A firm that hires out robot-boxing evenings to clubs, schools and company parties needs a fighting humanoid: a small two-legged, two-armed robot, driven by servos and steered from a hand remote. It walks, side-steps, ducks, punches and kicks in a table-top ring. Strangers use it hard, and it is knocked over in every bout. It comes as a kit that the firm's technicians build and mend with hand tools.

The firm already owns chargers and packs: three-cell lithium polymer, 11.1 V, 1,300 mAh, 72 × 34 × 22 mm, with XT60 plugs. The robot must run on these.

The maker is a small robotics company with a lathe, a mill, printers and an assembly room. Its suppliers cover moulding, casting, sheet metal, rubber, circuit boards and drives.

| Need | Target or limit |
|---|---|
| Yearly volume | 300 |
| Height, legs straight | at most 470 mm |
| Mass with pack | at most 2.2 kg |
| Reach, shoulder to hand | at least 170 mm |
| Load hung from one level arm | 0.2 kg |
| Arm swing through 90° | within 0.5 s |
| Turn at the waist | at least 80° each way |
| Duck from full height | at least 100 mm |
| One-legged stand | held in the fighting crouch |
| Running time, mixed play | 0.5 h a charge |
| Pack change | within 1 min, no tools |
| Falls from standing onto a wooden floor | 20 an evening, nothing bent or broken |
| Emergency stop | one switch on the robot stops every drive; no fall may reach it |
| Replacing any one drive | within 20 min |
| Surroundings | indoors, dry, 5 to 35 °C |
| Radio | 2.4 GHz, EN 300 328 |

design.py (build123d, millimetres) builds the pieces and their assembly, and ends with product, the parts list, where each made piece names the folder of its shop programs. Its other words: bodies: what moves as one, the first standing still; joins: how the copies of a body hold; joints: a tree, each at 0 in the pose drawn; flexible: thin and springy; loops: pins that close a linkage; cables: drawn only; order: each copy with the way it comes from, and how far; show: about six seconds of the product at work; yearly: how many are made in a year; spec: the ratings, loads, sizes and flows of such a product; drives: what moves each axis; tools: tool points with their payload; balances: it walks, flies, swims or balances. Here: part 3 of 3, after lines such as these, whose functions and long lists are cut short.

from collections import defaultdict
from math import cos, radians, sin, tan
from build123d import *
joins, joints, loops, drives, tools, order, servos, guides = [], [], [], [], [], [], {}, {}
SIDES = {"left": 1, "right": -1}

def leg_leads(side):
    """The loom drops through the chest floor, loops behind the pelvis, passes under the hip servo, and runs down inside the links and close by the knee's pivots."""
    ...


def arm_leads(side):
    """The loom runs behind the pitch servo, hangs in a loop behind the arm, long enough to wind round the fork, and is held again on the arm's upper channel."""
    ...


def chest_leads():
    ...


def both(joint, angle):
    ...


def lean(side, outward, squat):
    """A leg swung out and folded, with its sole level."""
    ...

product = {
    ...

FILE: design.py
    # Bus rail: battery 11.1 V (12.6 full), 3S 1300 mAh, 58 A > XT60, 60 A peak > 14 AWG > J1 > fuse F1 40 A > MOSFETs Q2 and Q3 in series, 1.4 milliohm each > fifteen ports. It carries 20 A in a hard fight, and 40.5 A if every servo stalls.
    # Each servo holds its own driver and encoder, takes 0.9 A at its rated torque and 2.7 A at stall, and cuts out after 2 s of overload; none has a brake. U4 and U5 drive their common data wire.
    # Each has a port (J2 to J16, in the order of PORTS), a 3 A resettable fuse (F2 to F16) and a 22 AWG lead with 3 A plugs to itself, so no contact carries more than one servo's 2.7 A.
    # Logic rail: F1 > resettable fuse F17 1 A > J17 > rocker switch, 0.3 A > step-down U2 > 3.3 V. The rocker is the stop: only the logic rail holds the two MOSFETs on, each through its own gate driver, so it cuts all drives even if one has failed closed.
    # At each start U1 turns on each MOSFET alone, and goes no further if the bus rail comes live.
    # The pack is a bare one, and its protection is on the board: U1 warns at 10.2 V, and opens both MOSFETs at 9.6 V or when the thermistor on J18 reads 60 C; at 9.2 V U2 drops out by itself, and all is off.
    # On the board: radio controller U1 (the grey lead goes from the module's own socket to the aerial), gyro U3, dividers on the battery and the bus rail, buzzer, lamp, USB J19 with the TVS array U6 on its data lines, and the sensor header J20.
    "cables": chest_leads() + [lead for side in SIDES for lead in arm_leads(side) + leg_leads(side)],
    "order": order,
    "show": [
        {"move": {**both("elbow", 60), **both("shoulder pitch", 35), **both("thigh", 17), **both("shin", 17)}, "seconds": 0.9},
        {"move": {"waist": 50, "right shoulder pitch": 90, "right elbow": -45}, "seconds": 0.6},
        {"move": {"waist": -50, "right shoulder pitch": 35, "right elbow": 60, "left shoulder pitch": 95, "left elbow": -38}, "seconds": 0.8},
        {"move": {"waist": 0, "left shoulder pitch": 60, "left elbow": 60, "right shoulder pitch": 0, "right shoulder roll": 82, "right elbow": -48, **lean("right", -10, -35), **lean("left", 10, -35)},
         "seconds": 0.8},
        {"move": lean("left", 35, -15) | {"left hip roll": 40}, "seconds": 0.4},
        {"move": lean("left", 10, -35), "seconds": 0.4},
        {"move": {**lean("left", -10, -35), **lean("right", 10, -35), **both("shoulder pitch", 0), **both("shoulder roll", 60), **both("elbow", 0)}, "seconds": 0.5},
        {"move": lean("right", 20, -10), "seconds": 0.3},
        {"move": lean("right", 10, -35), "seconds": 0.3},
        {"move": {**lean("left", 0, 0), **lean("right", 0, 0), **both("shoulder roll", 140), **both("elbow", -20)}, "seconds": 0.7},
        {"move": {**both("shoulder roll", 0), **both("elbow", 0)}, "seconds": 0.8},
    ],
    "spec": {"grams": 2100, "volts": 11.1, "run_hours": 0.5},
}
